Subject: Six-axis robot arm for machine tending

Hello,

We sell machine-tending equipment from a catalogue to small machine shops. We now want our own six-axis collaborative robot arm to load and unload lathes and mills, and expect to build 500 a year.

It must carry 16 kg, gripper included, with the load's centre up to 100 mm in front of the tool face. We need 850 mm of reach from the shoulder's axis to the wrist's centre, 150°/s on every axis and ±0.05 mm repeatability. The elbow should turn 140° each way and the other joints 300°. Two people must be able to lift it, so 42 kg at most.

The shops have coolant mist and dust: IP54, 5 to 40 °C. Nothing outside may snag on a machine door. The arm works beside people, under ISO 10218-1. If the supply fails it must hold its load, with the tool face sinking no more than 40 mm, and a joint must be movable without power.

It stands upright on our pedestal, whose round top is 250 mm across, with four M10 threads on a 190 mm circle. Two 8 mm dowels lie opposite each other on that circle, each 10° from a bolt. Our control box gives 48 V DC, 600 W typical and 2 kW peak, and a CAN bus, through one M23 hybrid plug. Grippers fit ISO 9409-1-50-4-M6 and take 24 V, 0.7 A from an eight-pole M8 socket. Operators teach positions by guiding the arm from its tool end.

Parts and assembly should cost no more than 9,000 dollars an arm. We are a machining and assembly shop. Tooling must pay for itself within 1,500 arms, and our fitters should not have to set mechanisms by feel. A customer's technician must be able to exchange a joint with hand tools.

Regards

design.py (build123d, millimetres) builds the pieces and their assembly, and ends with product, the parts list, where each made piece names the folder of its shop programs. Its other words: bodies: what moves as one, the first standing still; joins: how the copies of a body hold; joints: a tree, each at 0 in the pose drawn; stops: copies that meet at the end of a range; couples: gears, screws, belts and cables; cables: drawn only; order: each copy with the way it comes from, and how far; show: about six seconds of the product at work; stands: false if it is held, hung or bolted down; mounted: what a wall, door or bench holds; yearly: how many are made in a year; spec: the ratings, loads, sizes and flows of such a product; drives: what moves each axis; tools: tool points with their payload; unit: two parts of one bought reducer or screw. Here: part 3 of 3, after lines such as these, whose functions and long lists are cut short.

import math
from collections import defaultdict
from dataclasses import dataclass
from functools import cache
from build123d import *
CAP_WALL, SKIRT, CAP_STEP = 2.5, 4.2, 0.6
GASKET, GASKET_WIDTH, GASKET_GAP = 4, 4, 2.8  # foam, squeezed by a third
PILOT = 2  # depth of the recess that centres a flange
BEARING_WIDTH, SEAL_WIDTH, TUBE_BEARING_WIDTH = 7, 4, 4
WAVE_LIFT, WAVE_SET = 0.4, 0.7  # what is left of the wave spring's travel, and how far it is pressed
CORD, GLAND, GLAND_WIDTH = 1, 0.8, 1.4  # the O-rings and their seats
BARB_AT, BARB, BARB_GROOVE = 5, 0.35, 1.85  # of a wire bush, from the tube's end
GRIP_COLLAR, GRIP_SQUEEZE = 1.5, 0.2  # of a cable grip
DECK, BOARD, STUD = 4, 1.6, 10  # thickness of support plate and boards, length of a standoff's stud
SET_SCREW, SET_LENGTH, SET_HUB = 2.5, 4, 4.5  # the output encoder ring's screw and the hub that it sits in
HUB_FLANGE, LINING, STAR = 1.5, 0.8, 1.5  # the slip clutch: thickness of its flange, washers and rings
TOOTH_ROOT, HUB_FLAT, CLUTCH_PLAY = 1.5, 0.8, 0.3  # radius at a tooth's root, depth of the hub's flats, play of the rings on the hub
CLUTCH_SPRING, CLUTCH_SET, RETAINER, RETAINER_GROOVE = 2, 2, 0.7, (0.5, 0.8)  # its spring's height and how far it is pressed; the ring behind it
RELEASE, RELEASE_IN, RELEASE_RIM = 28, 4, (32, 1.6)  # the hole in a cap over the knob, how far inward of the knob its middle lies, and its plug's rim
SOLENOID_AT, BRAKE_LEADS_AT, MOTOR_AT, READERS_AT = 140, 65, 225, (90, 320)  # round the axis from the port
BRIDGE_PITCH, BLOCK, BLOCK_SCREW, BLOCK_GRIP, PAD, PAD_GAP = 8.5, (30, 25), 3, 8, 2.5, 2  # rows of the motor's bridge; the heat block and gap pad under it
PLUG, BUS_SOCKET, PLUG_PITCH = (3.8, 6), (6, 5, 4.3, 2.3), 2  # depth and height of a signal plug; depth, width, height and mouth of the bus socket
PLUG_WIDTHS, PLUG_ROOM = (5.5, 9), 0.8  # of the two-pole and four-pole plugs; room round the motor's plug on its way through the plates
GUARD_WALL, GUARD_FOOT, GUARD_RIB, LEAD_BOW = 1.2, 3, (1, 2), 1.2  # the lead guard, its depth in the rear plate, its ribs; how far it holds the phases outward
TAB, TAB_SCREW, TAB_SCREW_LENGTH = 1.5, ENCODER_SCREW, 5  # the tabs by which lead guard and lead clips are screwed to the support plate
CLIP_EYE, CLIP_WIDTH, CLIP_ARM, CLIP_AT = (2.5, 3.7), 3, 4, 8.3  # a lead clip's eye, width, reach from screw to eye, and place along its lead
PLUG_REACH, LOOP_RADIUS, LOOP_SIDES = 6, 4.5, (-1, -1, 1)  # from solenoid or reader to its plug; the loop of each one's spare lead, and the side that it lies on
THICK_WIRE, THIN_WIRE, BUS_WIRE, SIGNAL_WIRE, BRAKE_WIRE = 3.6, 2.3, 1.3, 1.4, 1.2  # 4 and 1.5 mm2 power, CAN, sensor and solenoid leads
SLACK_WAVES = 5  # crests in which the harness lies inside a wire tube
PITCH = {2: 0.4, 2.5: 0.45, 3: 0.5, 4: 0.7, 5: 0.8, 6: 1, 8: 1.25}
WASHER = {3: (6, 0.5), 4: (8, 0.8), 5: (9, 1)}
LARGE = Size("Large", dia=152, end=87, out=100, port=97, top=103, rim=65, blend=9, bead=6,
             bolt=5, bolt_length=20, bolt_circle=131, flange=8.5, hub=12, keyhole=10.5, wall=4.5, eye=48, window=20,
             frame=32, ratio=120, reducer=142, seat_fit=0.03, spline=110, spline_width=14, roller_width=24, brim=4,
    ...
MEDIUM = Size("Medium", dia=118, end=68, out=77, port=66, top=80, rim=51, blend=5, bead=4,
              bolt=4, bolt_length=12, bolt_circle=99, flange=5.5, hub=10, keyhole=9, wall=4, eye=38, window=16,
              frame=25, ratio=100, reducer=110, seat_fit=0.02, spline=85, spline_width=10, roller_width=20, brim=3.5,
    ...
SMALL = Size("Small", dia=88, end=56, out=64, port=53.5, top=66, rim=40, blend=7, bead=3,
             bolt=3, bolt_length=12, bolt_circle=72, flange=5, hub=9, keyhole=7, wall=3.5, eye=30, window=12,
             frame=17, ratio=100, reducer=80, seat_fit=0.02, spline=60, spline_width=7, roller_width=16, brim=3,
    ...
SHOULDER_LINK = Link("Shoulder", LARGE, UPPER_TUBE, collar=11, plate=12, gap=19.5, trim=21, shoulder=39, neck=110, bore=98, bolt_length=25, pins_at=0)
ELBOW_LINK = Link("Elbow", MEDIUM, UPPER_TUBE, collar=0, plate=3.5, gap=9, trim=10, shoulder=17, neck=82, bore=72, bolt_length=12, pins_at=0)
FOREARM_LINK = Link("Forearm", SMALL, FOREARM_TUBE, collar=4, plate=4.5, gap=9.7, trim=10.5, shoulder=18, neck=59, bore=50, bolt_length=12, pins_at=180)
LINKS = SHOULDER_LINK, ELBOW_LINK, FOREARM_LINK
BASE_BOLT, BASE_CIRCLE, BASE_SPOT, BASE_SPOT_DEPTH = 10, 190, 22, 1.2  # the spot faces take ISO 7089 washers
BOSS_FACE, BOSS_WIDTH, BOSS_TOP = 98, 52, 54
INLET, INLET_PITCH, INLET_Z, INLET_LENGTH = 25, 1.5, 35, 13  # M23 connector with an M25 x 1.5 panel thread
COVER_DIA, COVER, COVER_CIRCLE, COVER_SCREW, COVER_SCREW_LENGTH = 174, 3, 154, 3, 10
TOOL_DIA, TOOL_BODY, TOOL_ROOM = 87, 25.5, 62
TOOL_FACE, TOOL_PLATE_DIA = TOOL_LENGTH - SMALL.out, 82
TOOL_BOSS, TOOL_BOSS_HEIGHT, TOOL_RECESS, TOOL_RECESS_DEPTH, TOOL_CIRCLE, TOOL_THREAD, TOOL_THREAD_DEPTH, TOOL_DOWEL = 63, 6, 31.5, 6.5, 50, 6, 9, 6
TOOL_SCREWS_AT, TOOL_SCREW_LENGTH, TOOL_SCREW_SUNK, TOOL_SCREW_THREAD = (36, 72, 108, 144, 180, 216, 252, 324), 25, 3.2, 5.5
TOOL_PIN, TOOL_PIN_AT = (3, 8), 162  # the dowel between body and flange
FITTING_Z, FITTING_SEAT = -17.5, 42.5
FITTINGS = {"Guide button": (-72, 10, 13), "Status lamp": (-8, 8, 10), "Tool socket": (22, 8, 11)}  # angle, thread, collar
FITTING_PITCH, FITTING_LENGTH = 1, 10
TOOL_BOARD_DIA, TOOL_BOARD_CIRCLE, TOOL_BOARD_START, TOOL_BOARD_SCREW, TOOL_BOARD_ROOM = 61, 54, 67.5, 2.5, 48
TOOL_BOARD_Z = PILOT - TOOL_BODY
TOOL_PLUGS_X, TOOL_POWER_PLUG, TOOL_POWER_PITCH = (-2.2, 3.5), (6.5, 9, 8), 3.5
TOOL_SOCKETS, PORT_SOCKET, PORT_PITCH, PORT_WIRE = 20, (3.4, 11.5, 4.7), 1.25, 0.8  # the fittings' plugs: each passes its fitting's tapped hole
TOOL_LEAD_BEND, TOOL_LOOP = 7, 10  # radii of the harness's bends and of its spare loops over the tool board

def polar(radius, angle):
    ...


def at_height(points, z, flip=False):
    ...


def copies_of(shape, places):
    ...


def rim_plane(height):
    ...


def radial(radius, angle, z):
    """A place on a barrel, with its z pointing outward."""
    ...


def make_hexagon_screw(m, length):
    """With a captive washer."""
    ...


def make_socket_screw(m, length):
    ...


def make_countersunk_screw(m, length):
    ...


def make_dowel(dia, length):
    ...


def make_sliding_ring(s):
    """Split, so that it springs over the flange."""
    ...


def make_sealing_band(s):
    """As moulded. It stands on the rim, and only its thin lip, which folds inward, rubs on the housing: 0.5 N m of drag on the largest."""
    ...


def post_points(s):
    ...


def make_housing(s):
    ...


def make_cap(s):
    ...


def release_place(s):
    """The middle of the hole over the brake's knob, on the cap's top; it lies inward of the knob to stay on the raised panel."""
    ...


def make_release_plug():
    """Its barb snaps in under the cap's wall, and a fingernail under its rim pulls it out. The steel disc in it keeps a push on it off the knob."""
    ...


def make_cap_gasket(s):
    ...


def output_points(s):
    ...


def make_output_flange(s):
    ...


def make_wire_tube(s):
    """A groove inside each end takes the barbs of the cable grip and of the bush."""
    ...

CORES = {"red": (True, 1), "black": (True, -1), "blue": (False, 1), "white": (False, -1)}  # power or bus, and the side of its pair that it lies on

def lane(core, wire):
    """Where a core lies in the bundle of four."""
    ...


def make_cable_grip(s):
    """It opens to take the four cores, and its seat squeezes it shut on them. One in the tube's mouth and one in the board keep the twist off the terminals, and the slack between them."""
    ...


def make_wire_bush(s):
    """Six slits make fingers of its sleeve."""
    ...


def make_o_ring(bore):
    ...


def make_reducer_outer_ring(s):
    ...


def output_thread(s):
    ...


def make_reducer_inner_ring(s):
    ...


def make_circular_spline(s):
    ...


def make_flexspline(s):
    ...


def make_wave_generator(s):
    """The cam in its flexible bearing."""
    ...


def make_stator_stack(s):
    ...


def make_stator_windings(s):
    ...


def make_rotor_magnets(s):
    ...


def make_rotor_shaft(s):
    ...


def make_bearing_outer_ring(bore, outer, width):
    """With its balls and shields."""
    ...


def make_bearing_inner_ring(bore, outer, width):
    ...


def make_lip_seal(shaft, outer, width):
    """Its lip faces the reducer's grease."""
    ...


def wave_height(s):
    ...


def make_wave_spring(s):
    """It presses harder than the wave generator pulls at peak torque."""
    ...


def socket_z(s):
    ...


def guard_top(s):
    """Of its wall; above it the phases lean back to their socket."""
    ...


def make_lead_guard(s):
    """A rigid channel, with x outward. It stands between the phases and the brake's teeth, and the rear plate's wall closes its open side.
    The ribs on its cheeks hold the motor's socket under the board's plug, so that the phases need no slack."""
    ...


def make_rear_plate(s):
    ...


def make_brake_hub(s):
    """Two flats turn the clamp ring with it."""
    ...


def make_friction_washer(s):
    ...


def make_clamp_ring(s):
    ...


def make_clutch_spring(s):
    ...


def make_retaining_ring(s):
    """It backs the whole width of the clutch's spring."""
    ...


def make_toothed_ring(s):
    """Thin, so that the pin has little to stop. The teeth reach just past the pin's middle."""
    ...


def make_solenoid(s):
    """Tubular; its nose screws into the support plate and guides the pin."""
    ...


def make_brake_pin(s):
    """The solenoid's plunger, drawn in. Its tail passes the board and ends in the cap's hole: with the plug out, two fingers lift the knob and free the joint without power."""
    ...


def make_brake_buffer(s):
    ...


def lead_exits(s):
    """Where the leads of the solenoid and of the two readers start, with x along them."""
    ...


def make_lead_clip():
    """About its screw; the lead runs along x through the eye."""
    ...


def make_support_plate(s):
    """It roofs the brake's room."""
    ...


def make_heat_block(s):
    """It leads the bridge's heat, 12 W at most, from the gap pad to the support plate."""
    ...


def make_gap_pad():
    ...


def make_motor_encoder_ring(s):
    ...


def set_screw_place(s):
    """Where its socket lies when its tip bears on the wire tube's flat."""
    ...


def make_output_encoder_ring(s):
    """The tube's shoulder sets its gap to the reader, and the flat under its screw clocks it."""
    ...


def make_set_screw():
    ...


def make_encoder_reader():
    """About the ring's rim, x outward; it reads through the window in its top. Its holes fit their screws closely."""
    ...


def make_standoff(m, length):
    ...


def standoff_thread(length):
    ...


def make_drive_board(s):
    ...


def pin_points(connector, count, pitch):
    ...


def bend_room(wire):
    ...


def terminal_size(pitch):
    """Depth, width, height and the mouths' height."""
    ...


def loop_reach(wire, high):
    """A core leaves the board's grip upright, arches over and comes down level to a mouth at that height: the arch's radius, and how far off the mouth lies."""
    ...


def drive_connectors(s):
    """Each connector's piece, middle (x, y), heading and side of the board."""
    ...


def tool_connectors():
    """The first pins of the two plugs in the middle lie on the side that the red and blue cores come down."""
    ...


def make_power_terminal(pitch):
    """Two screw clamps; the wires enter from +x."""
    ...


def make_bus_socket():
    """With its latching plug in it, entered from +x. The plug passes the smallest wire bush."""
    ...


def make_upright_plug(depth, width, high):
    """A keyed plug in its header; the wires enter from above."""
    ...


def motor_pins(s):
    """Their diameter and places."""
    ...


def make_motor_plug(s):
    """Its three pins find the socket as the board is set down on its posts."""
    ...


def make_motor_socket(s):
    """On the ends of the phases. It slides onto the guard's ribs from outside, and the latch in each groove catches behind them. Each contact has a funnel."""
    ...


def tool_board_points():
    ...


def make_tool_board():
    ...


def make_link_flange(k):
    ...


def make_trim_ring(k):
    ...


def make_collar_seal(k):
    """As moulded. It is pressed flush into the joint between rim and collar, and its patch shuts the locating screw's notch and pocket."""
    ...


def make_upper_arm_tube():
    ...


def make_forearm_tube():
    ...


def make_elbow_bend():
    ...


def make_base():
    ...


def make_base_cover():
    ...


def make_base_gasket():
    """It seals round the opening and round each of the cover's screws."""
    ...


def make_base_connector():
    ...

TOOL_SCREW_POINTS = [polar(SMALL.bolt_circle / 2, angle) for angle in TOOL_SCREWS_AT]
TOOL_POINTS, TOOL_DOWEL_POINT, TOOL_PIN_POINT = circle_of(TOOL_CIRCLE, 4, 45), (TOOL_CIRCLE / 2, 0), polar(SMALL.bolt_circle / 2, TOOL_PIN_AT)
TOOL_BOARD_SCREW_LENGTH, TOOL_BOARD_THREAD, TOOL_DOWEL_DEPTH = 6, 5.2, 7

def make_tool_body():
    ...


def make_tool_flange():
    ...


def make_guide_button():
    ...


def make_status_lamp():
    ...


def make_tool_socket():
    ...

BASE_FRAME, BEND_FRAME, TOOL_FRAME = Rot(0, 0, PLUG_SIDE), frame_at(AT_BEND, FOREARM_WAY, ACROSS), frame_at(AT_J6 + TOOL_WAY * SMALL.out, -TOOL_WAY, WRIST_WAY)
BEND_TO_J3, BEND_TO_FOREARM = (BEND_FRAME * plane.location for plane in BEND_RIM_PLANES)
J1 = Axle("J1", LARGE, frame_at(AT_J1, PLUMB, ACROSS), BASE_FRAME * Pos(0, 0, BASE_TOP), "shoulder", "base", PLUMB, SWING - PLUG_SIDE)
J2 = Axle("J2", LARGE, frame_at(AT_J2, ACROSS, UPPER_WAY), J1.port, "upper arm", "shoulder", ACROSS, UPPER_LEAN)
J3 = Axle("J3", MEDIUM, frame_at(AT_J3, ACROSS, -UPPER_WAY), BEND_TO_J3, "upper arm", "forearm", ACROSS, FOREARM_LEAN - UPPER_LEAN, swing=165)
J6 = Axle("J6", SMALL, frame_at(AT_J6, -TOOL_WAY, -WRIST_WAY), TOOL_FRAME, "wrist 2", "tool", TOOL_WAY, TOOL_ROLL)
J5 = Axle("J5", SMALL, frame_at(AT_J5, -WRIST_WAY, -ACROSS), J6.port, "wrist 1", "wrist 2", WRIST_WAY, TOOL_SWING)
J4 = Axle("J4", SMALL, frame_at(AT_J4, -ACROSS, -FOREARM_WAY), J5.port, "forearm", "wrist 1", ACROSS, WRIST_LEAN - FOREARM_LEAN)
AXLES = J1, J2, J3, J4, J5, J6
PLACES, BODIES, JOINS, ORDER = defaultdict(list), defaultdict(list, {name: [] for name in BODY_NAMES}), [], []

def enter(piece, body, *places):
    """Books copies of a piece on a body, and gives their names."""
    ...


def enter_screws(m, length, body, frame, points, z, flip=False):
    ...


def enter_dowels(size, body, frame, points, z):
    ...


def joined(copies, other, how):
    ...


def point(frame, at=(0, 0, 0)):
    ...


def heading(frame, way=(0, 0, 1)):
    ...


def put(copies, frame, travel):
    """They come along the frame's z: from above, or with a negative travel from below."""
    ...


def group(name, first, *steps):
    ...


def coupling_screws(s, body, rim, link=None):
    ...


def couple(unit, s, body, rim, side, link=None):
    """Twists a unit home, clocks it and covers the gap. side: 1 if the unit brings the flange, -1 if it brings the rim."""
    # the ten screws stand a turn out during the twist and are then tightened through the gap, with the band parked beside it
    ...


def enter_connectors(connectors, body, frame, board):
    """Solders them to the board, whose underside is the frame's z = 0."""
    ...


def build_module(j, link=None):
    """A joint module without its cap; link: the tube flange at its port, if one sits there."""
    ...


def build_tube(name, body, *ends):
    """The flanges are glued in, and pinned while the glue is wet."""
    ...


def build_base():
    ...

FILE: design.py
def build_tool_end():
    at, fittings = TOOL_FRAME, {name: TOOL_FRAME * radial(FITTING_SEAT, angle, FITTING_Z) for name, (angle, *_) in FITTINGS.items()}
    board = enter("Tool board", "tool", at * Pos(0, 0, TOOL_BOARD_Z))
    fitted = group("tool board", board, *enter_connectors(tool_connectors(), "tool", at * Pos(0, 0, TOOL_BOARD_Z), board))
    flange = enter("Tool flange", "tool", at)
    # each fitting is screwed in with its plug hanging free, and is then plugged in through the body's open end
    return group("tool end", flange, put(joined(enter_dowels(TOOL_PIN, "tool", at, [TOOL_PIN_POINT], -TOOL_BODY - TOOL_PIN[1] / 2), flange, "press"), at, 20), put(fitted, at, 20),
                 put(enter_screws(TOOL_BOARD_SCREW, TOOL_BOARD_SCREW_LENGTH, "tool", at, tool_board_points(), TOOL_BOARD_Z + BOARD), at, 20),
                 put(enter("Tool body", "tool", at), at, 30),  # onto a bead of sealant
                 put(enter_screws(SMALL.bolt, TOOL_SCREW_LENGTH, "tool", at, TOOL_SCREW_POINTS, -PILOT - TOOL_SCREW_SUNK), at, 40),
                 *[put(enter(name, "tool", place), place, 20) for name, place in fittings.items()], coupling_screws(SMALL, "tool", at))


def build_arm():
    build_base()
    couple(build_module(J1), LARGE, J1.output, J1.rim, 1)
    couple(build_module(J2, SHOULDER_LINK), LARGE, J2.output, J2.rim, 1)
    couple(build_tube("Upper arm", "upper arm", (SHOULDER_LINK, J2.port), (ELBOW_LINK, J3.port)), LARGE, "upper arm", J2.port, 1, SHOULDER_LINK)
    couple(build_module(J3, ELBOW_LINK), MEDIUM, "upper arm", J3.port, -1, ELBOW_LINK)
    bend = group("elbow bend", enter("Elbow bend", "forearm", BEND_FRAME), coupling_screws(MEDIUM, "forearm", BEND_TO_J3), coupling_screws(SMALL, "forearm", BEND_TO_FOREARM, FOREARM_LINK))
    couple(bend, MEDIUM, J3.output, J3.rim, -1)
    couple(build_tube("Forearm", "forearm", (FOREARM_LINK, BEND_TO_FOREARM), (FOREARM_LINK, J4.port)), SMALL, "forearm", BEND_TO_FOREARM, 1, FOREARM_LINK)
    couple(build_module(J4, FOREARM_LINK), SMALL, "forearm", J4.port, -1, FOREARM_LINK)
    couple(build_module(J5), SMALL, J4.output, J4.rim, -1)
    couple(build_module(J6), SMALL, J5.output, J5.rim, -1)
    couple(build_tool_end(), SMALL, J6.output, J6.rim, -1)
    for j in AXLES:
        s = j.size
        cap = enter(f"{s.name} cap", j.body, j.frame)
        gasket, screws = rim_plane(s.rim + GASKET_GAP / 2).offset(-GASKET / 2).location, at_height(post_points(s), s.post_top + CAP_WALL)
        ORDER.extend([put(enter(f"{s.name} cap gasket", j.body, j.frame * gasket), j.frame, 70), put(cap, j.frame, 70),
                      put(enter(f"Sealing screw M{s.post}x{2 * s.post + 2}", j.body, *[j.frame * place for place in screws]), j.frame, 30),
                      put(joined(enter("Release plug", j.body, j.frame * release_place(s)), cap, "snap"), j.frame, 20)])


build_arm()

# ---------------------------------------------------------------- wiring
RISE, FALL, OUT, IN = (0, 0, 1), (0, 0, -1), (1, 0, 0), (-1, 0, 0)


def way(body, frame, *points):
    return [[body, point(frame, at), heading(frame, toward)] for at, toward in points]


def backward(points):
    return [[body, at, [-v for v in toward]] for body, at, toward in reversed(points)]


def pin_of(core, connector, pitch):
    """Red (48 V) and blue (CAN high) go to the first pin of every terminal and plug."""
    return pin_points(connector, 2, pitch)[CORES[core][1] < 0]


def mouth(s, end, core):
    """Where a core enters its terminal on a drive board."""
    power = CORES[core][0]
    connector = drive_connectors(s)[f"{end} {'power' if power else 'bus'}"]
    (depth, _, _, high), (x, y) = terminal_size(s.terminal) if power else BUS_SOCKET, pin_of(core, connector, s.terminal if power else PLUG_PITCH)
    return x + polar(depth / 2, connector[2])[0], y, s.board_z + BOARD + high


def up_the_shaft(j, core):
    """From the grip in the output through the wire tube to the grip in the board; from there it arches to its terminal. Halfway up the power cores change sides.
    The cores are single and extra fine stranded, made for torsion. Each is cut 1.4 to 4 mm longer than the way between the grips, and lies in loose waves;
    a full turn either way takes up two thirds of that at most."""
    s, (power, side) = j.size, CORES[core]
    (x, y), end, top = lane(core, s.shaft_wire), mouth(s, "shaft", core), s.board_z + BOARD + GRIP_COLLAR
    (v, toward), radius = (-y, IN) if power else (y, OUT), loop_reach(s.shaft_wire if power else BUS_WIRE, 0)[0]
    low, high, waves = s.face + BOARD + BARB_GROOVE, s.tube_top - BARB_AT, []
    for k in range(1, SLACK_WAVES + 1):
        share = k / (SLACK_WAVES + 1)
        u, w, lean = (s.shaft_wire * (0.55 * side - 0.65), 0, -y / 4) if power and share == 0.5 else (x, y if share < 0.5 else v, 0)
        crest = (u - s.slack * (-1) ** k, w, low + share * (high - low))
        waves += way(j.output if share < 0.5 else j.body, j.frame * Rot(0, 0, j.twist * (1 - share)), (crest, Vector(0, lean, 1).normalized()))
    return (way(j.output, j.grip, ((x, y, s.face - GRIP_COLLAR), RISE), ((x, y, low), RISE)) + waves
            + way(j.body, j.frame, ((x, v, high), RISE), ((x, v, top), RISE), ((x + toward[0] * radius, v, top + radius), toward), (end, toward)))


def down_to_the_port(j, core):
    """From the board down the channel beside the stator, and out through the port's window."""
    s, (z, y), power = j.size, lane(core, j.size.wire), CORES[core][0]
    start, room = mouth(s, "port", core), bend_room(s.wire)
    beside = -y if power else 1.1 * s.wire + 1.4 - y
    return way(j.body, j.frame, (start, OUT), ((s.wire_x, start[1], start[2] - (room if power else 0.7 * room)), FALL), ((s.wire_x, beside, z + room), FALL), ((s.wire_x + room, -y, z), OUT))


def tool_loop(core):
    """From J6's grip outward, three quarters round, and down onto its plug; each core has a quarter of the tool body to itself.
    The loop lets the tool end hang 60 mm off its coupling, to be plugged in and unplugged."""
    (power, side), bend, radius = CORES[core], TOOL_LEAD_BEND, TOOL_LOOP
    (u, v), (x, y) = lane(core, THIN_WIRE), pin_of(core, tool_connectors()["power" if power else "bus"], TOOL_POWER_PITCH if power else PLUG_PITCH)
    top, low, hand = TOOL_BOARD_Z + BOARD + (TOOL_POWER_PLUG if power else PLUG)[-1], -PILOT - GRIP_COLLAR - bend, -1 if power else 1
    points, climb = [((u, v + side * bend, low), (0, side, 0))], top + bend - low
    for k, share in enumerate((0, 0.5, 1, 1)):
        cos, sin = polar(1, 90 * k)
        points.append(((u + hand * radius * (1 - cos), y + side * radius * (1 + sin), low + share * climb), Vector(hand * sin, side * cos, (k == 1) * climb / 2 / radius).normalized()))
    return way("tool", TOOL_FRAME, *points, ((x + hand * bend, y, top + bend), (-hand, 0, 0)), ((x, y, top), FALL))

def harness(core):
    """The seven sections of one core, from the base's connector to the tool board."""
    power, (x, y), (u, v) = CORES[core][0], lane(core, THICK_WIRE), lane(core, THIN_WIRE)
    inlet = way("base", BASE_FRAME, ((BOSS_FACE - INLET_LENGTH, y, INLET_Z + x), IN), ((20, y, INLET_Z + x), IN), ((x, y, INLET_Z + 20), RISE))
    elbow = way("forearm", BEND_FRAME, ((30, v, -u), IN), ((-u, v, 30), RISE))
    shaft, port = (lambda j: up_the_shaft(j, core)), (lambda j: down_to_the_port(j, core))
    thick = [inlet + shaft(J1), port(J1) + shaft(J2), port(J2) + backward(port(J3))]
    thin = [backward(shaft(j)) + rest for j, rest in ((J3, elbow + backward(port(J4))), (J4, backward(port(J5))), (J5, backward(port(J6))), (J6, tool_loop(core)))]
    return [{"d": d if power else BUS_WIRE, "finish": f"{core} plastic", "through": through} for d, sections in ((THICK_WIRE, thick), (THIN_WIRE, thin)) for through in sections]


def spare_loop(s, side, pin=0):
    """From solenoid or reader out through its clip, once round the clip's screw, and up into its plug. The loop is formed before fitting and lies on the support plate,
    well outside the encoder rings; it lets the board lift 18 mm to be plugged in. pin."""
    radius, tip, (dy, dz) = LOOP_RADIUS, s.board_z - PLUG[1], (0.45 * pin, 0.45 * pin * side)
    eye, rise, mouth = s.deck + DECK + CLIP_EYE[1] / 2 + dz, 2.7, pin * PLUG_PITCH / 2
    points = [((0, dy, eye), OUT), ((PLUG_REACH + radius, dy, eye), OUT)]
    for k in (1, 2, 3):
        (cos, sin), climb, y = polar(1, 90 * k), 0.2 * (k < 3), dy + (mouth - dy) * (k - 1) / 2
        points.append(((PLUG_REACH + radius * (1 + sin), y + side * radius * (1 - cos), eye + rise * min(k / 2.4, 1)), Vector(cos, side * sin, climb).normalized()))
    upright = eye + rise + radius
    return points + [((PLUG_REACH, mouth, z), RISE) for z in [upright] * (upright < tip - 1) + [tip]]


def module_leads(j):
    """Three phases, cut to length, up the lead guard to their socket; the solenoid's two leads and a lead from each encoder, to plugs under the board."""
    s, (solenoid, *readers) = j.size, lead_exits(j.size)
    lead = lambda d, colour, place, points: {"d": d, "finish": f"{colour} plastic", "through": way(j.body, j.frame * place, *points)}
    bow = (0, s.winding_top), (LEAD_BOW, s.plate_top - GUARD_FOOT), (LEAD_BOW, guard_top(s)), (0, socket_z(s))
    phases = [lead(s.lead, colour, Rot(0, 0, MOTOR_AT), [((s.lead_radius + x, y, z), RISE) for x, z in bow]) for (_, y), colour in zip(motor_pins(s)[1], ("yellow", "green", "blue"))]
    brake = [lead(BRAKE_WIRE, colour, solenoid, spare_loop(s, LOOP_SIDES[0], pin)) for pin, colour in ((-1, "red"), (1, "black"))]
    encoders = [lead(SIGNAL_WIRE, "grey", start, spare_loop(s, side)) for start, side in zip(readers, LOOP_SIDES[1:])]
    return phases + brake + encoders


def tool_leads():
    """A pair each for the button and the lamp, and eight wires for the socket; each loops up and comes down on its plug."""
    mouth, leads = FITTING_SEAT - FITTING_LENGTH, []
    for name, (angle, *_) in FITTINGS.items():
        count, d, pitch, high = (8, PORT_WIRE, PORT_PITCH, PORT_SOCKET[2]) if name == "Tool socket" else (2, 1.2, PLUG_PITCH, PLUG[1])
        top, radius = TOOL_BOARD_Z + BOARD + high, 3.4 * d
        for k, colour in enumerate(["red", *["grey"] * (count - 2), "black"]):
            y = (k - (count - 1) / 2) * pitch
            points = ((mouth, 0.6 * y, FITTING_Z), IN), ((TOOL_SOCKETS + radius, y, top + radius), IN), ((TOOL_SOCKETS, y, top), FALL)
            leads.append({"d": d, "finish": f"{colour} plastic", "through": way("tool", TOOL_FRAME * Rot(0, 0, angle), *points)})
    return leads


# ---------------------------------------------------------------- the list of pieces
ORANGE, BLACK, ANODISED, RUBBER, ORANGE_RUBBER = "#f7a23e paint", "#16171b paint", "#16171b anodised aluminium", "#141416 rubber", "#f7a23e rubber"


def made(name, material, finish, **more):
    return {name: {"folder": name.lower().replace(" ", "_"), "material": material, "finish": finish, **more}}


def bought(name, what, material, finish=None, **more):
    return {name: {"bought": what, "material": material, "finish": finish or material, **more}}


def thread(male, d, start, end, at=(0, 0), pitch=None):
    return {"male": male, "d": d, "pitch": pitch or PITCH[d], "from": [*at, start], "to": [*at, end]}


def module_pieces(s):
    n, (torque, rpm, amps) = s.name, s.motor
    reducer = f"strain wave reducer, high-torque hat type on a sealed crossed roller bearing, size {s.frame}, {s.ratio}:1, {s.gear[0]} N m average, {s.gear[1]} N m peak"
    motor = f"frameless motor {s.stator} x {s.stack} with three leads, 48 V {amps} A rms, {torque} N m at {rpm} rpm"
    big = f"thin section ball bearing {s.shaft} x {s.bearing} x {BEARING_WIDTH}, sealed, C3 play for two tight rings"
    small = f"thin section ball bearing {s.tube} x {s.tube_bearing} x {TUBE_BEARING_WIDTH}, sealed, C3 play for two tight rings"
    rating = f"{5 * math.ceil(amps / 5)} A, twice that for seconds"
    solenoid = f"tubular pull solenoid {s.solenoid[0]} mm with return spring, hardened {s.pin} mm locking pin and release knob, thread timed to its leads, 48 V 1.4 W held, 64 ohm, pulled in with 0.75 A"
    share = lambda part: round(part * s.reducer_grams)
    return (made(f"{n} housing", "aluminium A356", ORANGE) | made(f"{n} cap", "PC-ABS", "#15171d plastic") | made(f"{n} cap gasket", "foam", RUBBER)
            | made(f"{n} sealing band", "rubber NBR", RUBBER) | made(f"{n} sliding ring", "acetal (POM)", "white plastic", flexible=True)
            | made(f"{n} output flange", "aluminium 7075-T6", ANODISED) | made(f"{n} wire tube", "alloy steel 42CrMo4", "steel")
            | made(f"{n} rotor shaft", "alloy steel 42CrMo4", "steel") | made(f"{n} rear plate", "aluminium 6061-T6", "aluminium") | made(f"{n} lead guard", "PA6 V0", "black plastic")
            | made(f"{n} brake hub", "alloy steel 42CrMo4", "blackened steel") | made(f"{n} clamp ring", "spring steel", "blackened steel") | made(f"{n} toothed ring", "spring steel", "blackened steel")
            | made(f"{n} support plate", "aluminium 6061-T6", "aluminium") | made(f"{n} drive board", "FR4", "green plastic") | (made(f"{n} heat block", "aluminium 6061-T6", "aluminium") if s.cooled else {})
            | bought(f"{n} friction washer", f"dry friction washer {s.barrel + CLUTCH_PLAY:g} x {s.ring_dia:g} x {LINING}, friction 0.35 on steel", "phenolic laminate", "brown plastic")
            | bought(f"{n} clutch spring", f"wave spring washer for a {s.barrel} mm shaft, free height {CLUTCH_SPRING + CLUTCH_SET}, {s.clutch_spring[2]} N at {CLUTCH_SPRING}", "spring steel", "blackened steel", flexible=True)
            | bought(f"{n} retaining ring", f"spiral retaining ring for a {s.barrel} mm shaft", "spring steel", "steel", flexible=True)
            | bought(f"{n} brake buffer", f"polyurethane buffer bush between steel sleeves, {s.pin - 1} x {s.buffer[0]} x {s.buffer[1]}, 92 Shore A", "TPU", "yellow plastic")
            | bought(f"{n} cable grip", f"split rubber cable grommet for four cores, {s.tube_bore} mm hole", "rubber NBR", RUBBER)
            | bought(f"{n} reducer outer ring", reducer, "steel", grams=share(0.33))
            | bought(f"{n} reducer inner ring", reducer, "steel", grams=share(0.35), threads=[thread(False, s.bolt, s.roller_z, s.roller_z + output_thread(s), p) for p in output_points(s)])
            | bought(f"{n} circular spline", reducer, "steel", grams=share(0.15)) | bought(f"{n} flexspline", reducer, "steel", grams=share(0.07)) | bought(f"{n} wave generator", reducer, "steel", grams=share(0.1))
            | bought(f"{n} stator", motor, "steel", grams=s.motor_grams[0]) | bought(f"{n} stator winding", motor, "copper", grams=s.motor_grams[1])
            | bought(f"{n} rotor magnets", motor, "steel", "chrome", grams=s.motor_grams[2])
            | bought(f"{n} bearing outer ring", big, "steel") | bought(f"{n} bearing inner ring", big, "steel")
            | bought(f"{n} tube bearing outer ring", small, "steel") | bought(f"{n} tube bearing inner ring", small, "steel")
            | bought(f"{n} lip seal", f"shaft seal {s.shaft} x {s.seal} x {SEAL_WIDTH}, {s.seal_rubber}", f"rubber {s.seal_rubber}", RUBBER)
            | bought(f"{n} tube seal", f"shaft seal {s.tube} x {s.tube_bearing} x {s.tube_seal}, NBR", "rubber NBR", RUBBER)
            | {f"{n} {name} O-ring": {"bought": f"ORING {bore}x{CORD}"} for name, bore in (("brim", s.brim_oring), ("spline", s.oring), ("tube", s.tube))}
            | bought(f"{n} wave spring", f"wave spring washer for a {s.bearing} mm bearing, free height {wave_height(s) + WAVE_SET:g}, {s.wave[2]} N at {wave_height(s):g}", "spring steel", "blackened steel", flexible=True)
            | bought(f"{n} wire bush", f"nylon snap bush for a {s.tube_bore} mm hole", "PA6", "white plastic")
            | bought(f"{n} solenoid", solenoid, "steel", threads=[thread(True, s.nose[0], 0, -DECK, pitch=s.nose[1])]) | bought(f"{n} brake pin", solenoid, "steel")
            | bought(f"{n} motor encoder ring", f"magnetic encoder ring {s.disc} mm, absolute, 17 bit", "stainless steel 430", "dark grey plastic")
            | bought(f"{n} output encoder ring", f"magnetic encoder ring {s.disc} mm on its hub, absolute, 20 bit", "stainless steel 430", "dark grey plastic",
                     threads=[{**thread(False, SET_SCREW, 0, 0), "from": point(set_screw_place(s)), "to": point(set_screw_place(s), (0, 0, -SET_LENGTH))}])
            | bought(f"{n} motor plug", f"three-pole blind-mating board plug, {rating}", "PA6", "yellow plastic")
            | bought(f"{n} motor socket", f"three-pole floating cable socket with latches, {rating}", "PA6", "yellow plastic"))


def fastener_pieces():
    pieces = {"Cover screw": {"bought": f"ISO10642 M{COVER_SCREW}x{COVER_SCREW_LENGTH}"}, "Set screw": {"bought": f"ISO4026 M{SET_SCREW}x{SET_LENGTH}"}}
    pieces |= {name: {"bought": name.replace("Dowel", "ISO2338")} for name in PLACES if name.startswith("Dowel")}
    for name in PLACES:
        kind, _, size = name.rpartition(" M")
        if kind in ("Screw", "Sealing screw", "Coupling screw", "Standoff"):
            m, length = map(float, size.split("x"))
            pieces |= ({name: {"bought": f"ISO4762 M{size}"}} if kind == "Screw" else
                       bought(name, f"socket screw M{size}, self-sealing under its head", "steel", "blackened steel", threads=[thread(True, m, 0, -length)]) if kind == "Sealing screw" else
                       bought(name, f"hexagon screw M{size} with captive washer, 10.9", "steel", "blackened steel", threads=[thread(True, m, 0, WASHER[m][1] - length)]) if kind == "Coupling screw" else
                       bought(name, f"hexagon standoff M{size} + {STUD}, male and female", "brass", threads=[thread(True, m, 0, -STUD), thread(False, m, length, length - standoff_thread(length))]))
    return pieces


def fitting(name, what, finish):
    return bought(name, what, "brass", finish, threads=[thread(True, FITTINGS[name][1], 0, -FITTING_LENGTH, pitch=FITTING_PITCH)])


PIECES = (module_pieces(LARGE) | module_pieces(MEDIUM) | module_pieces(SMALL) | fastener_pieces()
          | made("Base", "aluminium A356", BLACK) | made("Base cover", "aluminium 5052-H32", "aluminium") | made("Base gasket", "foam", RUBBER) | made("Elbow bend", "aluminium A356", ORANGE)
          | made("Upper arm tube", "aluminium 6061-T6", ORANGE) | made("Forearm tube", "aluminium 6061-T6", ORANGE)
          | {name: entry for k in LINKS for name, entry in (made(f"{k.name} flange", "aluminium 6061-T6", ORANGE) | made(f"{k.name} trim ring", "rubber NBR", RUBBER)).items()}
          | made("Shoulder collar seal", "rubber NBR", ORANGE_RUBBER) | made("Forearm collar seal", "rubber NBR", ORANGE_RUBBER)
          | made("Tool body", "aluminium 6061-T6", ANODISED) | made("Tool flange", "aluminium 6061-T6", ANODISED) | made("Tool board", "FR4", "green plastic")
          | bought("Base connector", "M23 hybrid panel connector, IP67, 48 V, two 25 A contacts a pole, and bus", "brass", "chrome", grams=70, threads=[thread(True, INLET, 0, -INLET_LENGTH, pitch=INLET_PITCH)])
          | fitting("Guide button", "panel push button M10, IP65, 24 V", "white plastic") | fitting("Status lamp", "panel LED lamp M8, IP65, 24 V", "white plastic")
          | fitting("Tool socket", "M8 panel socket, IP67, eight poles, 24 V 1.5 A", "chrome")
          | bought("Encoder reader", "magnetic encoder read head, 5 V 50 mA, BiSS, multi-turn, with a Wiegand-wire counter that needs no supply", "PBT-GF30", "black plastic")
          | bought("Lead clip", f"miniature nylon P-clip, {CLIP_EYE[0]} mm eye, for M{TAB_SCREW}", "PA6", "white plastic")
          | bought("Release plug", f"rubber hole plug for {RELEASE} mm in a {CAP_STEP + CAP_WALL:g} mm wall, with a steel disc moulded in", "rubber NBR", RUBBER, grams=6)
          | bought("Gap pad", f"self-adhesive thermal gap pad {BLOCK[0]} x {BLOCK[1]} x {PAD}, 5 W/mK, insulating", "silicone", "light blue plastic")
          | bought("Power terminal 7.5 mm", "two-pole screw terminal, 7.5 mm pitch, 41 A", "PA6", "green plastic") | bought("Power terminal 5 mm", "two-pole screw terminal, 5 mm pitch, 17 A", "PA6", "green plastic")
          | bought("Bus socket", "latching two-pole plug and side-entry header", "PA6", "white plastic") | bought("Tool port socket", "keyed eight-pole plug and header, 1 A", "PA6", "white plastic")
          | bought("Two-pole plug", "keyed two-pole plug and header, 2 A", "PA6", "white plastic") | bought("Encoder plug", "keyed four-pole plug and header", "PA6", "white plastic")
          | bought("Tool power plug", "keyed two-pole plug and header, 5 A", "PA6", "white plastic"))


def axle_joints(j):
    at, s = point(j.frame), j.size
    parent, child = (j.output, j.body) if j.carried else (j.body, j.output)
    axis = [round(v, 6) for v in j.axis]
    # within these ranges the controller stops the arm short of its own links: the wrist meets the shoulder from 158 degrees of J3 on, by its pose
    return [{"name": j.name, "type": "hinge", "on": parent, "moves": child, "at": at, "axis": axis, "range": [-j.swing - j.angle, j.swing - j.angle]},
            {"name": j.rotor, "type": "hinge", "on": j.body, "moves": j.rotor, "at": at, "axis": axis},
            {"name": j.pin, "type": "slide", "on": j.body, "moves": j.pin, "at": point(j.frame, (*polar(s.pin_radius, SOLENOID_AT), s.deck)), "axis": heading(j.frame, FALL),
             "range": [0, s.stroke], "holds_by": j.solenoid + j.plunger}]


def pose(*angles, seconds):
    return {"move": {j.name: angle for j, angle in zip(AXLES, angles)}, "seconds": seconds}


if __name__ == "__main__":
    assembly = Compound(children=[
        *copies_of(make_base(), PLACES["Base"]),  # Base
        *copies_of(make_base_cover(), PLACES["Base cover"]),  # Base cover
        *copies_of(make_base_gasket(), PLACES["Base gasket"]),  # Base gasket
        *copies_of(make_base_connector(), PLACES["Base connector"]),  # Base connector
        *copies_of(make_countersunk_screw(COVER_SCREW, COVER_SCREW_LENGTH), PLACES["Cover screw"]),  # Cover screw
        *copies_of(make_upper_arm_tube(), PLACES["Upper arm tube"]),  # Upper arm tube
        *copies_of(make_forearm_tube(), PLACES["Forearm tube"]),  # Forearm tube
        *copies_of(make_elbow_bend(), PLACES["Elbow bend"]),  # Elbow bend
        *copies_of(make_link_flange(SHOULDER_LINK), PLACES["Shoulder flange"]),  # Shoulder flange
        *copies_of(make_trim_ring(SHOULDER_LINK), PLACES["Shoulder trim ring"]),  # Shoulder trim ring
        *copies_of(make_collar_seal(SHOULDER_LINK), PLACES["Shoulder collar seal"]),  # Shoulder collar seal
        *copies_of(make_link_flange(ELBOW_LINK), PLACES["Elbow flange"]),  # Elbow flange
        *copies_of(make_trim_ring(ELBOW_LINK), PLACES["Elbow trim ring"]),  # Elbow trim ring
        *copies_of(make_link_flange(FOREARM_LINK), PLACES["Forearm flange"]),  # Forearm flange
        *copies_of(make_trim_ring(FOREARM_LINK), PLACES["Forearm trim ring"]),  # Forearm trim ring
        *copies_of(make_collar_seal(FOREARM_LINK), PLACES["Forearm collar seal"]),  # Forearm collar seal
        *copies_of(make_tool_body(), PLACES["Tool body"]),  # Tool body
        *copies_of(make_tool_flange(), PLACES["Tool flange"]),  # Tool flange
        *copies_of(make_tool_board(), PLACES["Tool board"]),  # Tool board
        *copies_of(make_guide_button(), PLACES["Guide button"]),  # Guide button
        *copies_of(make_status_lamp(), PLACES["Status lamp"]),  # Status lamp
        *copies_of(make_tool_socket(), PLACES["Tool socket"]),  # Tool socket
        *copies_of(make_housing(LARGE), PLACES["Large housing"]),  # Large housing
        *copies_of(make_cap(LARGE), PLACES["Large cap"]),  # Large cap
        *copies_of(make_cap_gasket(LARGE), PLACES["Large cap gasket"]),  # Large cap gasket
        *copies_of(make_sealing_band(LARGE), PLACES["Large sealing band"]),  # Large sealing band
        *copies_of(make_sliding_ring(LARGE), PLACES["Large sliding ring"]),  # Large sliding ring
        *copies_of(make_output_flange(LARGE), PLACES["Large output flange"]),  # Large output flange
        *copies_of(make_o_ring(LARGE.brim_oring), PLACES["Large brim O-ring"]),  # Large brim O-ring
        *copies_of(make_o_ring(LARGE.oring), PLACES["Large spline O-ring"]),  # Large spline O-ring
        *copies_of(make_o_ring(LARGE.tube), PLACES["Large tube O-ring"]),  # Large tube O-ring
        *copies_of(make_wire_tube(LARGE), PLACES["Large wire tube"]),  # Large wire tube
        *copies_of(make_wire_bush(LARGE), PLACES["Large wire bush"]),  # Large wire bush
        *copies_of(make_cable_grip(LARGE), PLACES["Large cable grip"]),  # Large cable grip
        *copies_of(make_reducer_outer_ring(LARGE), PLACES["Large reducer outer ring"]),  # Large reducer outer ring
        *copies_of(make_reducer_inner_ring(LARGE), PLACES["Large reducer inner ring"]),  # Large reducer inner ring
        *copies_of(make_circular_spline(LARGE), PLACES["Large circular spline"]),  # Large circular spline
        *copies_of(make_flexspline(LARGE), PLACES["Large flexspline"]),  # Large flexspline
        *copies_of(make_wave_generator(LARGE), PLACES["Large wave generator"]),  # Large wave generator
        *copies_of(make_stator_stack(LARGE), PLACES["Large stator"]),  # Large stator
        *copies_of(make_stator_windings(LARGE), PLACES["Large stator winding"]),  # Large stator winding
        *copies_of(make_rotor_magnets(LARGE), PLACES["Large rotor magnets"]),  # Large rotor magnets
        *copies_of(make_rotor_shaft(LARGE), PLACES["Large rotor shaft"]),  # Large rotor shaft
        *copies_of(make_bearing_outer_ring(LARGE.shaft, LARGE.bearing, BEARING_WIDTH), PLACES["Large bearing outer ring"]),  # Large bearing outer ring
        *copies_of(make_bearing_inner_ring(LARGE.shaft, LARGE.bearing, BEARING_WIDTH), PLACES["Large bearing inner ring"]),  # Large bearing inner ring
        *copies_of(make_bearing_outer_ring(LARGE.tube, LARGE.tube_bearing, TUBE_BEARING_WIDTH), PLACES["Large tube bearing outer ring"]),  # Large tube bearing outer ring
        *copies_of(make_bearing_inner_ring(LARGE.tube, LARGE.tube_bearing, TUBE_BEARING_WIDTH), PLACES["Large tube bearing inner ring"]),  # Large tube bearing inner ring
        *copies_of(make_lip_seal(LARGE.shaft, LARGE.seal, SEAL_WIDTH), PLACES["Large lip seal"]),  # Large lip seal
        *copies_of(make_lip_seal(LARGE.tube, LARGE.tube_bearing, LARGE.tube_seal), PLACES["Large tube seal"]),  # Large tube seal
        *copies_of(make_wave_spring(LARGE), PLACES["Large wave spring"]),  # Large wave spring
        *copies_of(make_rear_plate(LARGE), PLACES["Large rear plate"]),  # Large rear plate
        *copies_of(make_lead_guard(LARGE), PLACES["Large lead guard"]),  # Large lead guard
        *copies_of(make_brake_hub(LARGE), PLACES["Large brake hub"]),  # Large brake hub
        *copies_of(make_clamp_ring(LARGE), PLACES["Large clamp ring"]),  # Large clamp ring
        *copies_of(make_toothed_ring(LARGE), PLACES["Large toothed ring"]),  # Large toothed ring
        *copies_of(make_friction_washer(LARGE), PLACES["Large friction washer"]),  # Large friction washer
        *copies_of(make_clutch_spring(LARGE), PLACES["Large clutch spring"]),  # Large clutch spring
        *copies_of(make_retaining_ring(LARGE), PLACES["Large retaining ring"]),  # Large retaining ring
        *copies_of(make_support_plate(LARGE), PLACES["Large support plate"]),  # Large support plate
        *copies_of(make_solenoid(LARGE), PLACES["Large solenoid"]),  # Large solenoid
        *copies_of(make_brake_pin(LARGE), PLACES["Large brake pin"]),  # Large brake pin
        *copies_of(make_brake_buffer(LARGE), PLACES["Large brake buffer"]),  # Large brake buffer
        *copies_of(make_heat_block(LARGE), PLACES["Large heat block"]),  # Large heat block
        *copies_of(make_motor_encoder_ring(LARGE), PLACES["Large motor encoder ring"]),  # Large motor encoder ring
        *copies_of(make_output_encoder_ring(LARGE), PLACES["Large output encoder ring"]),  # Large output encoder ring
        *copies_of(make_drive_board(LARGE), PLACES["Large drive board"]),  # Large drive board
        *copies_of(make_motor_plug(LARGE), PLACES["Large motor plug"]),  # Large motor plug
        *copies_of(make_motor_socket(LARGE), PLACES["Large motor socket"]),  # Large motor socket
        *copies_of(make_housing(MEDIUM), PLACES["Medium housing"]),  # Medium housing
        *copies_of(make_cap(MEDIUM), PLACES["Medium cap"]),  # Medium cap
        *copies_of(make_cap_gasket(MEDIUM), PLACES["Medium cap gasket"]),  # Medium cap gasket
        *copies_of(make_sealing_band(MEDIUM), PLACES["Medium sealing band"]),  # Medium sealing band
        *copies_of(make_sliding_ring(MEDIUM), PLACES["Medium sliding ring"]),  # Medium sliding ring
        *copies_of(make_output_flange(MEDIUM), PLACES["Medium output flange"]),  # Medium output flange
        *copies_of(make_o_ring(MEDIUM.brim_oring), PLACES["Medium brim O-ring"]),  # Medium brim O-ring
        *copies_of(make_o_ring(MEDIUM.oring), PLACES["Medium spline O-ring"]),  # Medium spline O-ring
        *copies_of(make_o_ring(MEDIUM.tube), PLACES["Medium tube O-ring"]),  # Medium tube O-ring
        *copies_of(make_wire_tube(MEDIUM), PLACES["Medium wire tube"]),  # Medium wire tube
        *copies_of(make_wire_bush(MEDIUM), PLACES["Medium wire bush"]),  # Medium wire bush
        *copies_of(make_cable_grip(MEDIUM), PLACES["Medium cable grip"]),  # Medium cable grip
        *copies_of(make_reducer_outer_ring(MEDIUM), PLACES["Medium reducer outer ring"]),  # Medium reducer outer ring
        *copies_of(make_reducer_inner_ring(MEDIUM), PLACES["Medium reducer inner ring"]),  # Medium reducer inner ring
        *copies_of(make_circular_spline(MEDIUM), PLACES["Medium circular spline"]),  # Medium circular spline
        *copies_of(make_flexspline(MEDIUM), PLACES["Medium flexspline"]),  # Medium flexspline
        *copies_of(make_wave_generator(MEDIUM), PLACES["Medium wave generator"]),  # Medium wave generator
        *copies_of(make_stator_stack(MEDIUM), PLACES["Medium stator"]),  # Medium stator
        *copies_of(make_stator_windings(MEDIUM), PLACES["Medium stator winding"]),  # Medium stator winding
        *copies_of(make_rotor_magnets(MEDIUM), PLACES["Medium rotor magnets"]),  # Medium rotor magnets
        *copies_of(make_rotor_shaft(MEDIUM), PLACES["Medium rotor shaft"]),  # Medium rotor shaft
        *copies_of(make_bearing_outer_ring(MEDIUM.shaft, MEDIUM.bearing, BEARING_WIDTH), PLACES["Medium bearing outer ring"]),  # Medium bearing outer ring
        *copies_of(make_bearing_inner_ring(MEDIUM.shaft, MEDIUM.bearing, BEARING_WIDTH), PLACES["Medium bearing inner ring"]),  # Medium bearing inner ring
        *copies_of(make_bearing_outer_ring(MEDIUM.tube, MEDIUM.tube_bearing, TUBE_BEARING_WIDTH), PLACES["Medium tube bearing outer ring"]),  # Medium tube bearing outer ring
        *copies_of(make_bearing_inner_ring(MEDIUM.tube, MEDIUM.tube_bearing, TUBE_BEARING_WIDTH), PLACES["Medium tube bearing inner ring"]),  # Medium tube bearing inner ring
        *copies_of(make_lip_seal(MEDIUM.shaft, MEDIUM.seal, SEAL_WIDTH), PLACES["Medium lip seal"]),  # Medium lip seal
        *copies_of(make_lip_seal(MEDIUM.tube, MEDIUM.tube_bearing, MEDIUM.tube_seal), PLACES["Medium tube seal"]),  # Medium tube seal
        *copies_of(make_wave_spring(MEDIUM), PLACES["Medium wave spring"]),  # Medium wave spring
        *copies_of(make_rear_plate(MEDIUM), PLACES["Medium rear plate"]),  # Medium rear plate
        *copies_of(make_lead_guard(MEDIUM), PLACES["Medium lead guard"]),  # Medium lead guard
        *copies_of(make_brake_hub(MEDIUM), PLACES["Medium brake hub"]),  # Medium brake hub
        *copies_of(make_clamp_ring(MEDIUM), PLACES["Medium clamp ring"]),  # Medium clamp ring
        *copies_of(make_toothed_ring(MEDIUM), PLACES["Medium toothed ring"]),  # Medium toothed ring
        *copies_of(make_friction_washer(MEDIUM), PLACES["Medium friction washer"]),  # Medium friction washer
        *copies_of(make_clutch_spring(MEDIUM), PLACES["Medium clutch spring"]),  # Medium clutch spring
        *copies_of(make_retaining_ring(MEDIUM), PLACES["Medium retaining ring"]),  # Medium retaining ring
        *copies_of(make_support_plate(MEDIUM), PLACES["Medium support plate"]),  # Medium support plate
        *copies_of(make_solenoid(MEDIUM), PLACES["Medium solenoid"]),  # Medium solenoid
        *copies_of(make_brake_pin(MEDIUM), PLACES["Medium brake pin"]),  # Medium brake pin
        *copies_of(make_brake_buffer(MEDIUM), PLACES["Medium brake buffer"]),  # Medium brake buffer
        *copies_of(make_heat_block(MEDIUM), PLACES["Medium heat block"]),  # Medium heat block
        *copies_of(make_motor_encoder_ring(MEDIUM), PLACES["Medium motor encoder ring"]),  # Medium motor encoder ring
        *copies_of(make_output_encoder_ring(MEDIUM), PLACES["Medium output encoder ring"]),  # Medium output encoder ring
        *copies_of(make_drive_board(MEDIUM), PLACES["Medium drive board"]),  # Medium drive board
        *copies_of(make_motor_plug(MEDIUM), PLACES["Medium motor plug"]),  # Medium motor plug
        *copies_of(make_motor_socket(MEDIUM), PLACES["Medium motor socket"]),  # Medium motor socket
        *copies_of(make_housing(SMALL), PLACES["Small housing"]),  # Small housing
        *copies_of(make_cap(SMALL), PLACES["Small cap"]),  # Small cap
        *copies_of(make_cap_gasket(SMALL), PLACES["Small cap gasket"]),  # Small cap gasket
        *copies_of(make_sealing_band(SMALL), PLACES["Small sealing band"]),  # Small sealing band
        *copies_of(make_sliding_ring(SMALL), PLACES["Small sliding ring"]),  # Small sliding ring
        *copies_of(make_output_flange(SMALL), PLACES["Small output flange"]),  # Small output flange
        *copies_of(make_o_ring(SMALL.brim_oring), PLACES["Small brim O-ring"]),  # Small brim O-ring
        *copies_of(make_o_ring(SMALL.oring), PLACES["Small spline O-ring"]),  # Small spline O-ring
        *copies_of(make_o_ring(SMALL.tube), PLACES["Small tube O-ring"]),  # Small tube O-ring
        *copies_of(make_wire_tube(SMALL), PLACES["Small wire tube"]),  # Small wire tube
        *copies_of(make_wire_bush(SMALL), PLACES["Small wire bush"]),  # Small wire bush
        *copies_of(make_cable_grip(SMALL), PLACES["Small cable grip"]),  # Small cable grip
        *copies_of(make_reducer_outer_ring(SMALL), PLACES["Small reducer outer ring"]),  # Small reducer outer ring
        *copies_of(make_reducer_inner_ring(SMALL), PLACES["Small reducer inner ring"]),  # Small reducer inner ring
        *copies_of(make_circular_spline(SMALL), PLACES["Small circular spline"]),  # Small circular spline
        *copies_of(make_flexspline(SMALL), PLACES["Small flexspline"]),  # Small flexspline
        *copies_of(make_wave_generator(SMALL), PLACES["Small wave generator"]),  # Small wave generator
        *copies_of(make_stator_stack(SMALL), PLACES["Small stator"]),  # Small stator
        *copies_of(make_stator_windings(SMALL), PLACES["Small stator winding"]),  # Small stator winding
        *copies_of(make_rotor_magnets(SMALL), PLACES["Small rotor magnets"]),  # Small rotor magnets
        *copies_of(make_rotor_shaft(SMALL), PLACES["Small rotor shaft"]),  # Small rotor shaft
        *copies_of(make_bearing_outer_ring(SMALL.shaft, SMALL.bearing, BEARING_WIDTH), PLACES["Small bearing outer ring"]),  # Small bearing outer ring
        *copies_of(make_bearing_inner_ring(SMALL.shaft, SMALL.bearing, BEARING_WIDTH), PLACES["Small bearing inner ring"]),  # Small bearing inner ring
        *copies_of(make_bearing_outer_ring(SMALL.tube, SMALL.tube_bearing, TUBE_BEARING_WIDTH), PLACES["Small tube bearing outer ring"]),  # Small tube bearing outer ring
        *copies_of(make_bearing_inner_ring(SMALL.tube, SMALL.tube_bearing, TUBE_BEARING_WIDTH), PLACES["Small tube bearing inner ring"]),  # Small tube bearing inner ring
        *copies_of(make_lip_seal(SMALL.shaft, SMALL.seal, SEAL_WIDTH), PLACES["Small lip seal"]),  # Small lip seal
        *copies_of(make_lip_seal(SMALL.tube, SMALL.tube_bearing, SMALL.tube_seal), PLACES["Small tube seal"]),  # Small tube seal
        *copies_of(make_wave_spring(SMALL), PLACES["Small wave spring"]),  # Small wave spring
        *copies_of(make_rear_plate(SMALL), PLACES["Small rear plate"]),  # Small rear plate
        *copies_of(make_lead_guard(SMALL), PLACES["Small lead guard"]),  # Small lead guard
        *copies_of(make_brake_hub(SMALL), PLACES["Small brake hub"]),  # Small brake hub
        *copies_of(make_clamp_ring(SMALL), PLACES["Small clamp ring"]),  # Small clamp ring
        *copies_of(make_toothed_ring(SMALL), PLACES["Small toothed ring"]),  # Small toothed ring
        *copies_of(make_friction_washer(SMALL), PLACES["Small friction washer"]),  # Small friction washer
        *copies_of(make_clutch_spring(SMALL), PLACES["Small clutch spring"]),  # Small clutch spring
        *copies_of(make_retaining_ring(SMALL), PLACES["Small retaining ring"]),  # Small retaining ring
        *copies_of(make_support_plate(SMALL), PLACES["Small support plate"]),  # Small support plate
        *copies_of(make_solenoid(SMALL), PLACES["Small solenoid"]),  # Small solenoid
        *copies_of(make_brake_pin(SMALL), PLACES["Small brake pin"]),  # Small brake pin
        *copies_of(make_brake_buffer(SMALL), PLACES["Small brake buffer"]),  # Small brake buffer
        *copies_of(make_motor_encoder_ring(SMALL), PLACES["Small motor encoder ring"]),  # Small motor encoder ring
        *copies_of(make_output_encoder_ring(SMALL), PLACES["Small output encoder ring"]),  # Small output encoder ring
        *copies_of(make_drive_board(SMALL), PLACES["Small drive board"]),  # Small drive board
        *copies_of(make_motor_plug(SMALL), PLACES["Small motor plug"]),  # Small motor plug
        *copies_of(make_motor_socket(SMALL), PLACES["Small motor socket"]),  # Small motor socket
        *copies_of(make_encoder_reader(), PLACES["Encoder reader"]),  # Encoder reader
        *copies_of(make_lead_clip(), PLACES["Lead clip"]),  # Lead clip
        *copies_of(make_gap_pad(), PLACES["Gap pad"]),  # Gap pad
        *copies_of(make_release_plug(), PLACES["Release plug"]),  # Release plug
        *copies_of(make_power_terminal(LARGE.terminal), PLACES["Power terminal 7.5 mm"]),  # Power terminal 7.5 mm
        *copies_of(make_power_terminal(SMALL.terminal), PLACES["Power terminal 5 mm"]),  # Power terminal 5 mm
        *copies_of(make_bus_socket(), PLACES["Bus socket"]),  # Bus socket
        *copies_of(make_upright_plug(*PORT_SOCKET), PLACES["Tool port socket"]),  # Tool port socket
        *copies_of(make_upright_plug(PLUG[0], PLUG_WIDTHS[0], PLUG[1]), PLACES["Two-pole plug"]),  # Two-pole plug
        *copies_of(make_upright_plug(PLUG[0], PLUG_WIDTHS[1], PLUG[1]), PLACES["Encoder plug"]),  # Encoder plug
        *copies_of(make_upright_plug(*TOOL_POWER_PLUG), PLACES["Tool power plug"]),  # Tool power plug
        *copies_of(make_hexagon_screw(3, 12), PLACES["Coupling screw M3x12"]),  # Coupling screw M3x12
        *copies_of(make_hexagon_screw(4, 12), PLACES["Coupling screw M4x12"]),  # Coupling screw M4x12
        *copies_of(make_hexagon_screw(5, 20), PLACES["Coupling screw M5x20"]),  # Coupling screw M5x20
        *copies_of(make_hexagon_screw(5, 25), PLACES["Coupling screw M5x25"]),  # Coupling screw M5x25
        *copies_of(make_standoff(3, 12), PLACES["Standoff M3x12"]),  # Standoff M3x12
        *copies_of(make_standoff(3, 15), PLACES["Standoff M3x15"]),  # Standoff M3x15

        *copies_of(make_standoff(3, 18), PLACES["Standoff M3x18"]),  # Standoff M3x18
        *copies_of(make_standoff(4, 25), PLACES["Standoff M4x25"]),  # Standoff M4x25
        *copies_of(make_standoff(4, 30), PLACES["Standoff M4x30"]),  # Standoff M4x30
        *copies_of(make_socket_screw(3, 8), PLACES["Sealing screw M3x8"]),  # Sealing screw M3x8
        *copies_of(make_socket_screw(4, 10), PLACES["Sealing screw M4x10"]),  # Sealing screw M4x10
        *copies_of(make_dowel(2, 6), PLACES["Dowel 2x6"]),  # Dowel 2x6
        *copies_of(make_dowel(3, 8), PLACES["Dowel 3x8"]),  # Dowel 3x8
        *copies_of(make_dowel(4, 10), PLACES["Dowel 4x10"]),  # Dowel 4x10
        *copies_of(make_dowel(5, 8), PLACES["Dowel 5x8"]),  # Dowel 5x8
        *copies_of(make_set_screw(), PLACES["Set screw"]),  # Set screw
        *copies_of(make_socket_screw(2, 5), PLACES["Screw M2x5"]),  # Screw M2x5
        *copies_of(make_socket_screw(2, 6), PLACES["Screw M2x6"]),  # Screw M2x6
        *copies_of(make_socket_screw(2.5, 6), PLACES["Screw M2.5x6"]),  # Screw M2.5x6
        *copies_of(make_socket_screw(2.5, 12), PLACES["Screw M2.5x12"]),  # Screw M2.5x12
        *copies_of(make_socket_screw(3, 12), PLACES["Screw M3x12"]),  # Screw M3x12
        *copies_of(make_socket_screw(3, 20), PLACES["Screw M3x20"]),  # Screw M3x20
        *copies_of(make_socket_screw(3, 25), PLACES["Screw M3x25"]),  # Screw M3x25
        *copies_of(make_socket_screw(4, 14), PLACES["Screw M4x14"]),  # Screw M4x14
        *copies_of(make_socket_screw(4, 16), PLACES["Screw M4x16"]),  # Screw M4x16
        *copies_of(make_socket_screw(4, 25), PLACES["Screw M4x25"]),  # Screw M4x25
        *copies_of(make_socket_screw(4, 35), PLACES["Screw M4x35"]),  # Screw M4x35
        *copies_of(make_socket_screw(5, 30), PLACES["Screw M5x30"]),  # Screw M5x30
        *copies_of(make_socket_screw(5, 40), PLACES["Screw M5x40"]),  # Screw M5x40
    ])

product = {
    "name": "Six-axis collaborative arm, 16 kg",
    "yearly": 500,
    "pieces": PIECES,
    "bodies": dict(BODIES),
    "joins": JOINS,
    "joints": [joint for j in AXLES for joint in axle_joints(j)],
    "stops": [{"joint": j.pin, "at": at, "between": j.plunger + j.solenoid} for j in AXLES for at in (0, j.size.stroke)],
    # the flexspline stands with the housing, so the circular spline makes one turn for ratio + 1 of the rotor
    "couples": [{"follows": j.rotor, "drive": j.name, "ratio": (j.size.ratio + 1) * (-1 if j.carried else 1), "between": j.cam + (j.flexspline if j.carried else j.spline), "unit": True} for j in AXLES],
    # rated is the lesser of the motor's torque through the reducer, at 75 %, and the reducer's greatest average; the load asks 252, 113 and 28 N m
    "drives": [{"joint": j.name, "by": j.stator + j.magnets, "rated": j.size.torque[0], "peak": j.size.torque[1], "speed": j.size.speed, "brake": True} for j in AXLES],
    "tools": [{"on": "Tool flange-1", "at": point(TOOL_FRAME, (0, 0, -TOOL_FACE)), "payload_kg": 16}],
    # 48 V, 12.5 A typical and 42 A peak, comes from the control box through its 16 A time-lag breaker. From the base's connector it runs from board to board
    #   on the red and black cores: 4 mm2 to J3, 1.5 mm2 beyond. The blue and white cores are the CAN bus. The box's shunt takes what braking gives back;
    #   cut off from it, each drive shorts its phases at 56 V, and a suppressor takes the spikes.
    # On each drive board, behind a 1.5 A fuse, one step-down converter makes 12 V, 0.3 A, for the gate drivers and the relays' coils, and a second 5 V, 0.2 A of its 2 A,
    #   for the encoders and for the 3.3 V of processor and bus.
    # Motors (28, 21 and 5 A rms): the board's three-phase bridge, with a shunt in each leg and a thermistor, over the yellow, green and blue leads.
    #   Relays on the board, closed without current, short the three leads; they open before the bridge drives.
    # Brakes (48 V, 0.75 A to pull in, 1.4 W held): two transistors in series, the processor's and the heartbeat's, over a red and black pair.
    # Encoders, two to a joint (5 V, 50 mA each): the board's serial inputs, over a grey four-core lead each.
    # Tool board, behind a 1 A fuse and a diode: the lamp's output and the guide button's input, over a pair each; 24 V, 0.8 A, two clamped analogue inputs
    # The stop button is on the control box's pendant. The drives slow the arm, the box cuts the 48 V through two channels, and all six pins drop.
    "cables": [cable for core in CORES for cable in harness(core)] + [cable for j in AXLES for cable in module_leads(j)] + tool_leads(),
    "order": ORDER,
    "show": [pose(-30, 60, 0, -19, 0, 0, seconds=1.1), pose(-30, 85, -5, -39, 0, 0, seconds=0.6), pose(15, 55, -5, -9, 0, 140, seconds=0.9), pose(60, 80, 0, -39, 0, 280, seconds=0.9),
             pose(40, 45, -20, -30, 70, 360, seconds=0.7), pose(0, 0, 0, 0, 0, 0, seconds=2.1)],
    "stands": False,
    "mounted": ["Base-1"],
    "spec": {"grams": 38000, "volts": 48, "watts": 600, "ip": 54, "mates": [["Tool flange-1", f"PCD {TOOL_CIRCLE}"], ["Base-1", f"PCD {BASE_CIRCLE}"]]},
}
